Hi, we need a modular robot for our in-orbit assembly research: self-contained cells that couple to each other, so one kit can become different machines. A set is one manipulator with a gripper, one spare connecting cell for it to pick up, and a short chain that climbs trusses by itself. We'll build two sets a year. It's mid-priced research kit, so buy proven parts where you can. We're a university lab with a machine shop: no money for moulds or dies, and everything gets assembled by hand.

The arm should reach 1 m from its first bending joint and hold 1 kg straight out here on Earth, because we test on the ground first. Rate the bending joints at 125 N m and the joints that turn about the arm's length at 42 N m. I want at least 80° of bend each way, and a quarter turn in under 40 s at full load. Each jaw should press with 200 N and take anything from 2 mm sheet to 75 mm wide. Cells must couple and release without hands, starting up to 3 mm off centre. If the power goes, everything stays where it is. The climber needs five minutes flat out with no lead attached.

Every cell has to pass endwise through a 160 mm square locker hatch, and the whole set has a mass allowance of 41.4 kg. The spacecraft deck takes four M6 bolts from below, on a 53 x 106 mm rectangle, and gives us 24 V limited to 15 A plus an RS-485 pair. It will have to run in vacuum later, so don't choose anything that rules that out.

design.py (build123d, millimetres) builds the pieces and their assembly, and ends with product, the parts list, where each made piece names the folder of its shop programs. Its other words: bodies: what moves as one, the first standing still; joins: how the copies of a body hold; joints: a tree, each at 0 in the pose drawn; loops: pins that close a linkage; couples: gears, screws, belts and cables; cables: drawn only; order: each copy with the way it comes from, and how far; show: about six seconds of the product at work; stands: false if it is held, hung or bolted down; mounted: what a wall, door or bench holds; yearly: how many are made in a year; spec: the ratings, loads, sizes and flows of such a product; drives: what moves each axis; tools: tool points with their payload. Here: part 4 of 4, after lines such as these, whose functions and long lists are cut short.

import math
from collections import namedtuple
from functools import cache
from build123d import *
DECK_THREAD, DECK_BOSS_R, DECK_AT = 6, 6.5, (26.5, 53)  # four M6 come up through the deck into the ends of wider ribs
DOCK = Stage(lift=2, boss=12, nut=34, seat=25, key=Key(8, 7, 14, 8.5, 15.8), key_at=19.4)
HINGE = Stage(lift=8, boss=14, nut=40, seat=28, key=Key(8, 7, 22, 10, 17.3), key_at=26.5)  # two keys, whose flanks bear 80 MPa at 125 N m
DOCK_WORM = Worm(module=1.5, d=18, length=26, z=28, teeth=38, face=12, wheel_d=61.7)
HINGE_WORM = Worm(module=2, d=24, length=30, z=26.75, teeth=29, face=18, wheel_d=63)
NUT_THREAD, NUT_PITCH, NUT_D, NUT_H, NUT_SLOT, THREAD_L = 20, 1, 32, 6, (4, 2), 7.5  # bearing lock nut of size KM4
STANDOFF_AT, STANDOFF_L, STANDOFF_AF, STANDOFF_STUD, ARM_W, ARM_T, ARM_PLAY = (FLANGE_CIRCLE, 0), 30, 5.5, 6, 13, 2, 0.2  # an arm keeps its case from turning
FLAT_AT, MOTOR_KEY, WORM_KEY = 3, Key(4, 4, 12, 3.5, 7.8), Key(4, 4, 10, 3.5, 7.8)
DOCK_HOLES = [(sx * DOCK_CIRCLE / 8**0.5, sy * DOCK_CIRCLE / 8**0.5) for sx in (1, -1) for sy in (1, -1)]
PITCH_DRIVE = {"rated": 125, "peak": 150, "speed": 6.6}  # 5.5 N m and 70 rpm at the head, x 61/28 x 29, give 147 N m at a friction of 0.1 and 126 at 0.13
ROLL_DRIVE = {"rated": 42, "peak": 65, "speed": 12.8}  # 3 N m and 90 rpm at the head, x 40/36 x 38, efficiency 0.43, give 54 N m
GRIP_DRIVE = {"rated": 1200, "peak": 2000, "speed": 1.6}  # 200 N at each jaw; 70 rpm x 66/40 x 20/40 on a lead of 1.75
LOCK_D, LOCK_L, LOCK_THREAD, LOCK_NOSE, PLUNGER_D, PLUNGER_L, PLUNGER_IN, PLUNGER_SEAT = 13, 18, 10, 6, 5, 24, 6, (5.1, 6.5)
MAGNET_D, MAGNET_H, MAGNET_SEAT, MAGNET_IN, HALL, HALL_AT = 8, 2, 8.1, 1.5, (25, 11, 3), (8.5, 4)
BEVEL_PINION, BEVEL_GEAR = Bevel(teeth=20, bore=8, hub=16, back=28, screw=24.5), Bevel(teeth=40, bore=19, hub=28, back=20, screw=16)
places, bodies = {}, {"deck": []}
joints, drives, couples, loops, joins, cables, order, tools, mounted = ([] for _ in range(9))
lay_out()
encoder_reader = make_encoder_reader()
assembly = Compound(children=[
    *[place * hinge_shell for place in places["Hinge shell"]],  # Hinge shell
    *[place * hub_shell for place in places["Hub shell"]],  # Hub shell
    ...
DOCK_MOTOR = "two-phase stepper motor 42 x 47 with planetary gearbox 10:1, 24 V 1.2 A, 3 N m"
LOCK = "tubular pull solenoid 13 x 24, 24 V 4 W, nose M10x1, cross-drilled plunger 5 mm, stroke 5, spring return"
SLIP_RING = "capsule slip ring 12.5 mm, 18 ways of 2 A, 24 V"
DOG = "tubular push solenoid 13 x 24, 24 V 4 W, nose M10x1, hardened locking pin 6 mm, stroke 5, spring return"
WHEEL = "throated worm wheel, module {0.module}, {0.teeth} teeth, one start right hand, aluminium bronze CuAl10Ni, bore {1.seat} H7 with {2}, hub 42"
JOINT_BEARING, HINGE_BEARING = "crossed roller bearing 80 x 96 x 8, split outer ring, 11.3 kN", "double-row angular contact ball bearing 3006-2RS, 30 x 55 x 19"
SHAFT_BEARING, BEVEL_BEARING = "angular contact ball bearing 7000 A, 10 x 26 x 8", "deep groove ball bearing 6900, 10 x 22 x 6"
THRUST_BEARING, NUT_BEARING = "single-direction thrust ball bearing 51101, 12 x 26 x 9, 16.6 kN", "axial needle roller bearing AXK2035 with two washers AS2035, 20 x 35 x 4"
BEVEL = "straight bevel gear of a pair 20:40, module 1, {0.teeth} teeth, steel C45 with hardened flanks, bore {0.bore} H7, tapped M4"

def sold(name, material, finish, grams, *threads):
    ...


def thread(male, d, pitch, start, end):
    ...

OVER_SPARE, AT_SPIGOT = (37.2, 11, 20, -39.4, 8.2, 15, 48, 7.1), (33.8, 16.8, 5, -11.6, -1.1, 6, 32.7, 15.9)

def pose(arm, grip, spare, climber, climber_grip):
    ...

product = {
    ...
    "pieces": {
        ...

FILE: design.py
        "Dock gearmotor case": sold(DOCK_MOTOR, "steel", "dark grey paint", 510, *(thread(False, 3, 0.5, (x, y, 0), (x, y, -8)) for x, y in DOCK_HOLES)),
        "Dock gearmotor output": sold(DOCK_MOTOR, "steel", "ground steel", 15),
        "Joint bearing outer ring": sold(JOINT_BEARING, "bearing steel", "ground steel", 62),
        "Joint bearing inner ring": sold(JOINT_BEARING, "bearing steel", "ground steel", 48),
        "Hinge bearing outer ring": sold(HINGE_BEARING, "bearing steel", "ground steel", 85),
        "Hinge bearing inner ring": sold(HINGE_BEARING, "bearing steel", "ground steel", 75),
        "Shaft bearing outer ring": sold(SHAFT_BEARING, "bearing steel", "ground steel", 11),
        "Shaft bearing inner ring": sold(SHAFT_BEARING, "bearing steel", "ground steel", 8),
        "Bevel bearing outer ring": sold(BEVEL_BEARING, "bearing steel", "ground steel", 5.5),
        "Bevel bearing inner ring": sold(BEVEL_BEARING, "bearing steel", "ground steel", 4),
        "Thrust bearing housing washer": sold(THRUST_BEARING, "bearing steel", "ground steel", 8.1),
        "Thrust bearing shaft washer": sold(THRUST_BEARING, "bearing steel", "ground steel", 13.9),
        "Needle bearing": sold("drawn cup needle bearing HK1210, 12 x 16 x 10", "bearing steel", "bright steel", 4.6),
        "Axial bearing": sold("axial needle roller bearing AXK2542 with two washers AS2542, 25 x 42 x 4", "bearing steel", "ground steel", 21),
        "Nut bearing washer": sold(NUT_BEARING, "bearing steel", "ground steel", 5),
        "Nut bearing rollers": sold(NUT_BEARING, "bearing steel", "ground steel", 10),
        "Worm wheel": sold(WHEEL.format(DOCK_WORM, DOCK, "keyway 8") + ", dished", "aluminium bronze", "bronze", 215),
        "Hinge worm": sold("ground worm, module 2, one start right hand, pitch diameter 24, case-hardened steel 16MnCr5, bore 12 H7, pinned hub", "case-hardening steel 16MnCr5", "ground steel", 92),
        "Hinge wheel": sold(WHEEL.format(HINGE_WORM, HINGE, "two keyways 8"), "aluminium bronze", "bronze", 332),
        "Bevel pinion": sold(BEVEL.format(BEVEL_PINION), "steel C45", "steel", 16.5, thread(False, 4, 0.7, (BEVEL_PINION.hub / 2, 0, BEVEL_PINION.screw), (BEVEL_PINION.bore / 2, 0, BEVEL_PINION.screw))),
        "Bevel gear": sold(BEVEL.format(BEVEL_GEAR), "steel C45", "steel", 43.6, thread(False, 4, 0.7, (BEVEL_GEAR.hub / 2, 0, BEVEL_GEAR.screw), (BEVEL_GEAR.bore / 2, 0, BEVEL_GEAR.screw))),
        "Disc spring": sold("disc spring 40 x 20.4 x 2.25, DIN 2093 series A, pressed by 0.65 of its 0.9 mm", "spring steel", "blackened spring steel", 16.42),
        "Lock solenoid": sold(LOCK, "steel", "steel", 16, thread(True, LOCK_THREAD, 1, (0, 0, 0), (0, 0, -LOCK_NOSE))),
        "Lock plunger": sold(LOCK, "steel", "ground steel", 3.5),
        "Dog solenoid": sold(DOG, "steel", "steel", 14, thread(True, LOCK_THREAD, 1, (0, 0, 0), (0, 0, -LOCK_NOSE))),
        "Dog plunger": sold(DOG, "steel", "ground steel", 8),
        "Contact block": sold("spring contact block 32 mm, 11 pins of 5 A, 24 V", "PBT", "black plastic", 10),
        "Slip ring case": sold(SLIP_RING, "PBT", "black plastic", 7),
        "Slip ring rotor": sold(SLIP_RING, "PBT", "black plastic", 3),
        "Standoff": sold("male-female hexagon standoff M3 x 30 + 6, 5.5 across flats, brass", "brass", "brass", 6.68,
                         thread(True, 3, 0.5, (0, 0, -0.75), (0, 0, -STANDOFF_STUD)), thread(False, 3, 0.5, (0, 0, STANDOFF_L), (0, 0, STANDOFF_L - STANDOFF_STUD))),
        "Encoder ring": sold("magnetic code ring 42 x 54 x 1 on a steel carrier, two tracks, for an absolute encoder", "steel", "black plastic", 4.4),
        "Encoder reader": sold("absolute encoder reader 16 x 10 x 3.5 for a 54 mm code ring, 17 bit, SSI, 3.3 V", "PBT", "black plastic", 1),
        "Battery": sold("lithium-ion battery pack 6S, 21.6 V 1.1 Ah 10 A, with protection, balancer and thermistor, in a case with two screw bushes", "ABS", "black plastic", 175),
        "Hall sensor": sold("linear Hall sensor 3.3 V, full scale 0.17 T, flat case 25 x 11 x 3, three leads", "PBT", "black plastic", 2),
        "Magnet": {"bought": f"MAGNET {MAGNET_D}x{MAGNET_H}"},

        **{f"Key {k.w}x{k.h}x{k.length}": sold(f"square-ended parallel key DIN6885 B {k.w} x {k.h} x {k.length}, steel C45", "steel C45", "bright steel", grams)
           for k, grams in ((WORM_KEY, 1.26), (DOCK.key, 6.15), (HINGE.key, 9.67))},
        "Joint shim": sold("shim ring DIN 988 45 x 55 x 0.5", "steel", "bright steel", 3.1),
        "Shaft shim": sold("shim ring DIN 988 19 x 26 x 0.5", "steel", "bright steel", 1),
        "Worm shim": sold("shim ring 12 x 18 x 0.5, steel, DIN 988", "steel", "bright steel", 0.555),
        "Nut shim": sold("shim ring 25 x 35 x 0.5, steel, DIN 988", "steel", "bright steel", 1.85),
        "Spring seat": sold("shim ring 20 x 28 x 2, steel, DIN 988", "steel", "bright steel", 4.735),
        "Shaft nut": sold("self-locking slotted bearing lock nut M20x1, 32 x 6", "steel", "steel", 21, thread(False, NUT_THREAD, NUT_PITCH, (0, 0, 0), (0, 0, NUT_H))),
        "Spring pin": sold("slotted spring pin ISO 8752 4 x 18, heavy duty, 11.24 kN", "spring steel", "blackened spring steel", 1.05),
        "Pin 5x20": sold("hardened dowel pin 5 m6 x 20, steel, ISO 8734", "hardened steel", "ground steel", 3.08),
        "Pin 5x16": sold("hardened dowel pin 5 m6 x 16, steel, ISO 8734", "hardened steel", "ground steel", 2.47),
        "Pin 2.5x10": {"bought": "ISO2338 2.5x10"},
        **{f"Screw {size}": {"bought": f"ISO4762 {size}"} for size in ("M3x6", "M3x8", "M4x12", "M4x45")},
        **{f"Sunk screw {size}": {"bought": f"ISO10642 {size}"} for size in ("M2x8", "M3x8", "M3x10", "M3x12", "M4x12", "M4x40", "M5x16")},
        "Set screw M4x5": {"bought": "ISO4026 M4x5"},
    },
    "bodies": bodies,
    "joins": joins,
    "joints": joints,
    "loops": loops,
    "couples": couples,
    "drives": drives,
    "tools": tools,
    # Supply: 24 V from the spacecraft's latching current limiter of 15 A, with an RS-485 pair, through the contact rings under the base's controller (three pins of 5 A a pole).
    # At full power a main motor draws 1.5 A from it and a dock motor 0.9 A; all nine motors of the arm, its controllers and a solenoid draw 11 A.
    # "pack": 21.6 V, 10 A, in each connecting cell, to its battery board (2 x 1 mm2 and the thermistor). "battery": from that board's fuse, switch and ideal diode to the controller's 24 V
    # (2 x 1 mm2 and four thin cores). It feeds a chain that is not docked, both ways along the bus: the climber draws 7.5 A at most, the spare cell 1 A. Such a chain takes its commands by radio.
    # The board charges the pack from the bus with 0.15 A to 25.2 V, between 0 and 40 C only. A stowed cell is off; a fused timer wakes it for a second a minute, so that a charge lasts three months.
    # Each controller feeds its solenoids and its own 3.3 V through a fuse of 0.5 A.
    # "bus": 24 V and RS-485 (2 x 1.3 mm2 and a pair), from a soft-starting switch to the slip ring, and from its rotor to the contact block. The switch closes only once a cell is docked.
    # Each controller clamps the pair with a TVS array at its contact rings and another at its bus socket.
    # "main": five-phase motor of hinge or gripper, 1.4 A a phase, from five H-bridges of 6 A (10 x 0.25 mm2). "dock": two-phase motor, 1.2 A, from two more, and the dog (6 x 0.25 mm2).
    # The bridges chop at a current that the microcontroller sets; this limits the peak torques and the grip. All seven lose under 5 W, which the heat pad leads into the socket plate.
    # "main angle", "dock angle": absolute encoders on the joints, or the gripper's Hall sensor, 3.3 V, to the microcontroller, which so notices lost steps.
    # "lock", "dog": solenoids, 24 V 0.17 A, each from a MOSFET.
    # The stop button is the spacecraft's. It cuts the 24 V and a radio beacon. Each battery's switch is held shut through the beacon's tone decoder, so it opens whatever the program does.
    # Worms, screws and wedges then hold, so there are no brakes:
    # even at a friction of 0.06 a hinge's rated load asks under 0.5 N m of its gearhead, less than the motor's detent gives through it.
    "cables": cables,
    "order": order,
    "show": [{"move": pose(OVER_SPARE, 3, 40, (25, 30), 6), "seconds": 3}, {"move": pose(AT_SPIGOT, 3, 0, (10, 45), 2), "seconds": 2}, {"move": pose(AT_SPIGOT, -2.1, 0, (10, 20), -3), "seconds": 2}],
    "stands": False,
    # Only the base is bolted down. The spare cell and the climber lie on the deck, strapped to it until they are used
    "mounted": mounted,
    # Five hinge cells of 5.0 kg, four cubes of 2.5 and two grippers of 3.2; the arm alone is 23.2 kg.
    "spec": {"grams": 41400, "volts": 24, "mates": [["Frame socket plate-1", f"M{DECK_THREAD}"]],
             "loads": [{"joint": "shoulder pitch", "newton_metres": PITCH_DRIVE["rated"]}, {"joint": "shoulder roll", "newton_metres": ROLL_DRIVE["rated"]}, {"joint": "gripper grip", "newtons": GRIP_DRIVE["rated"]}]},
}
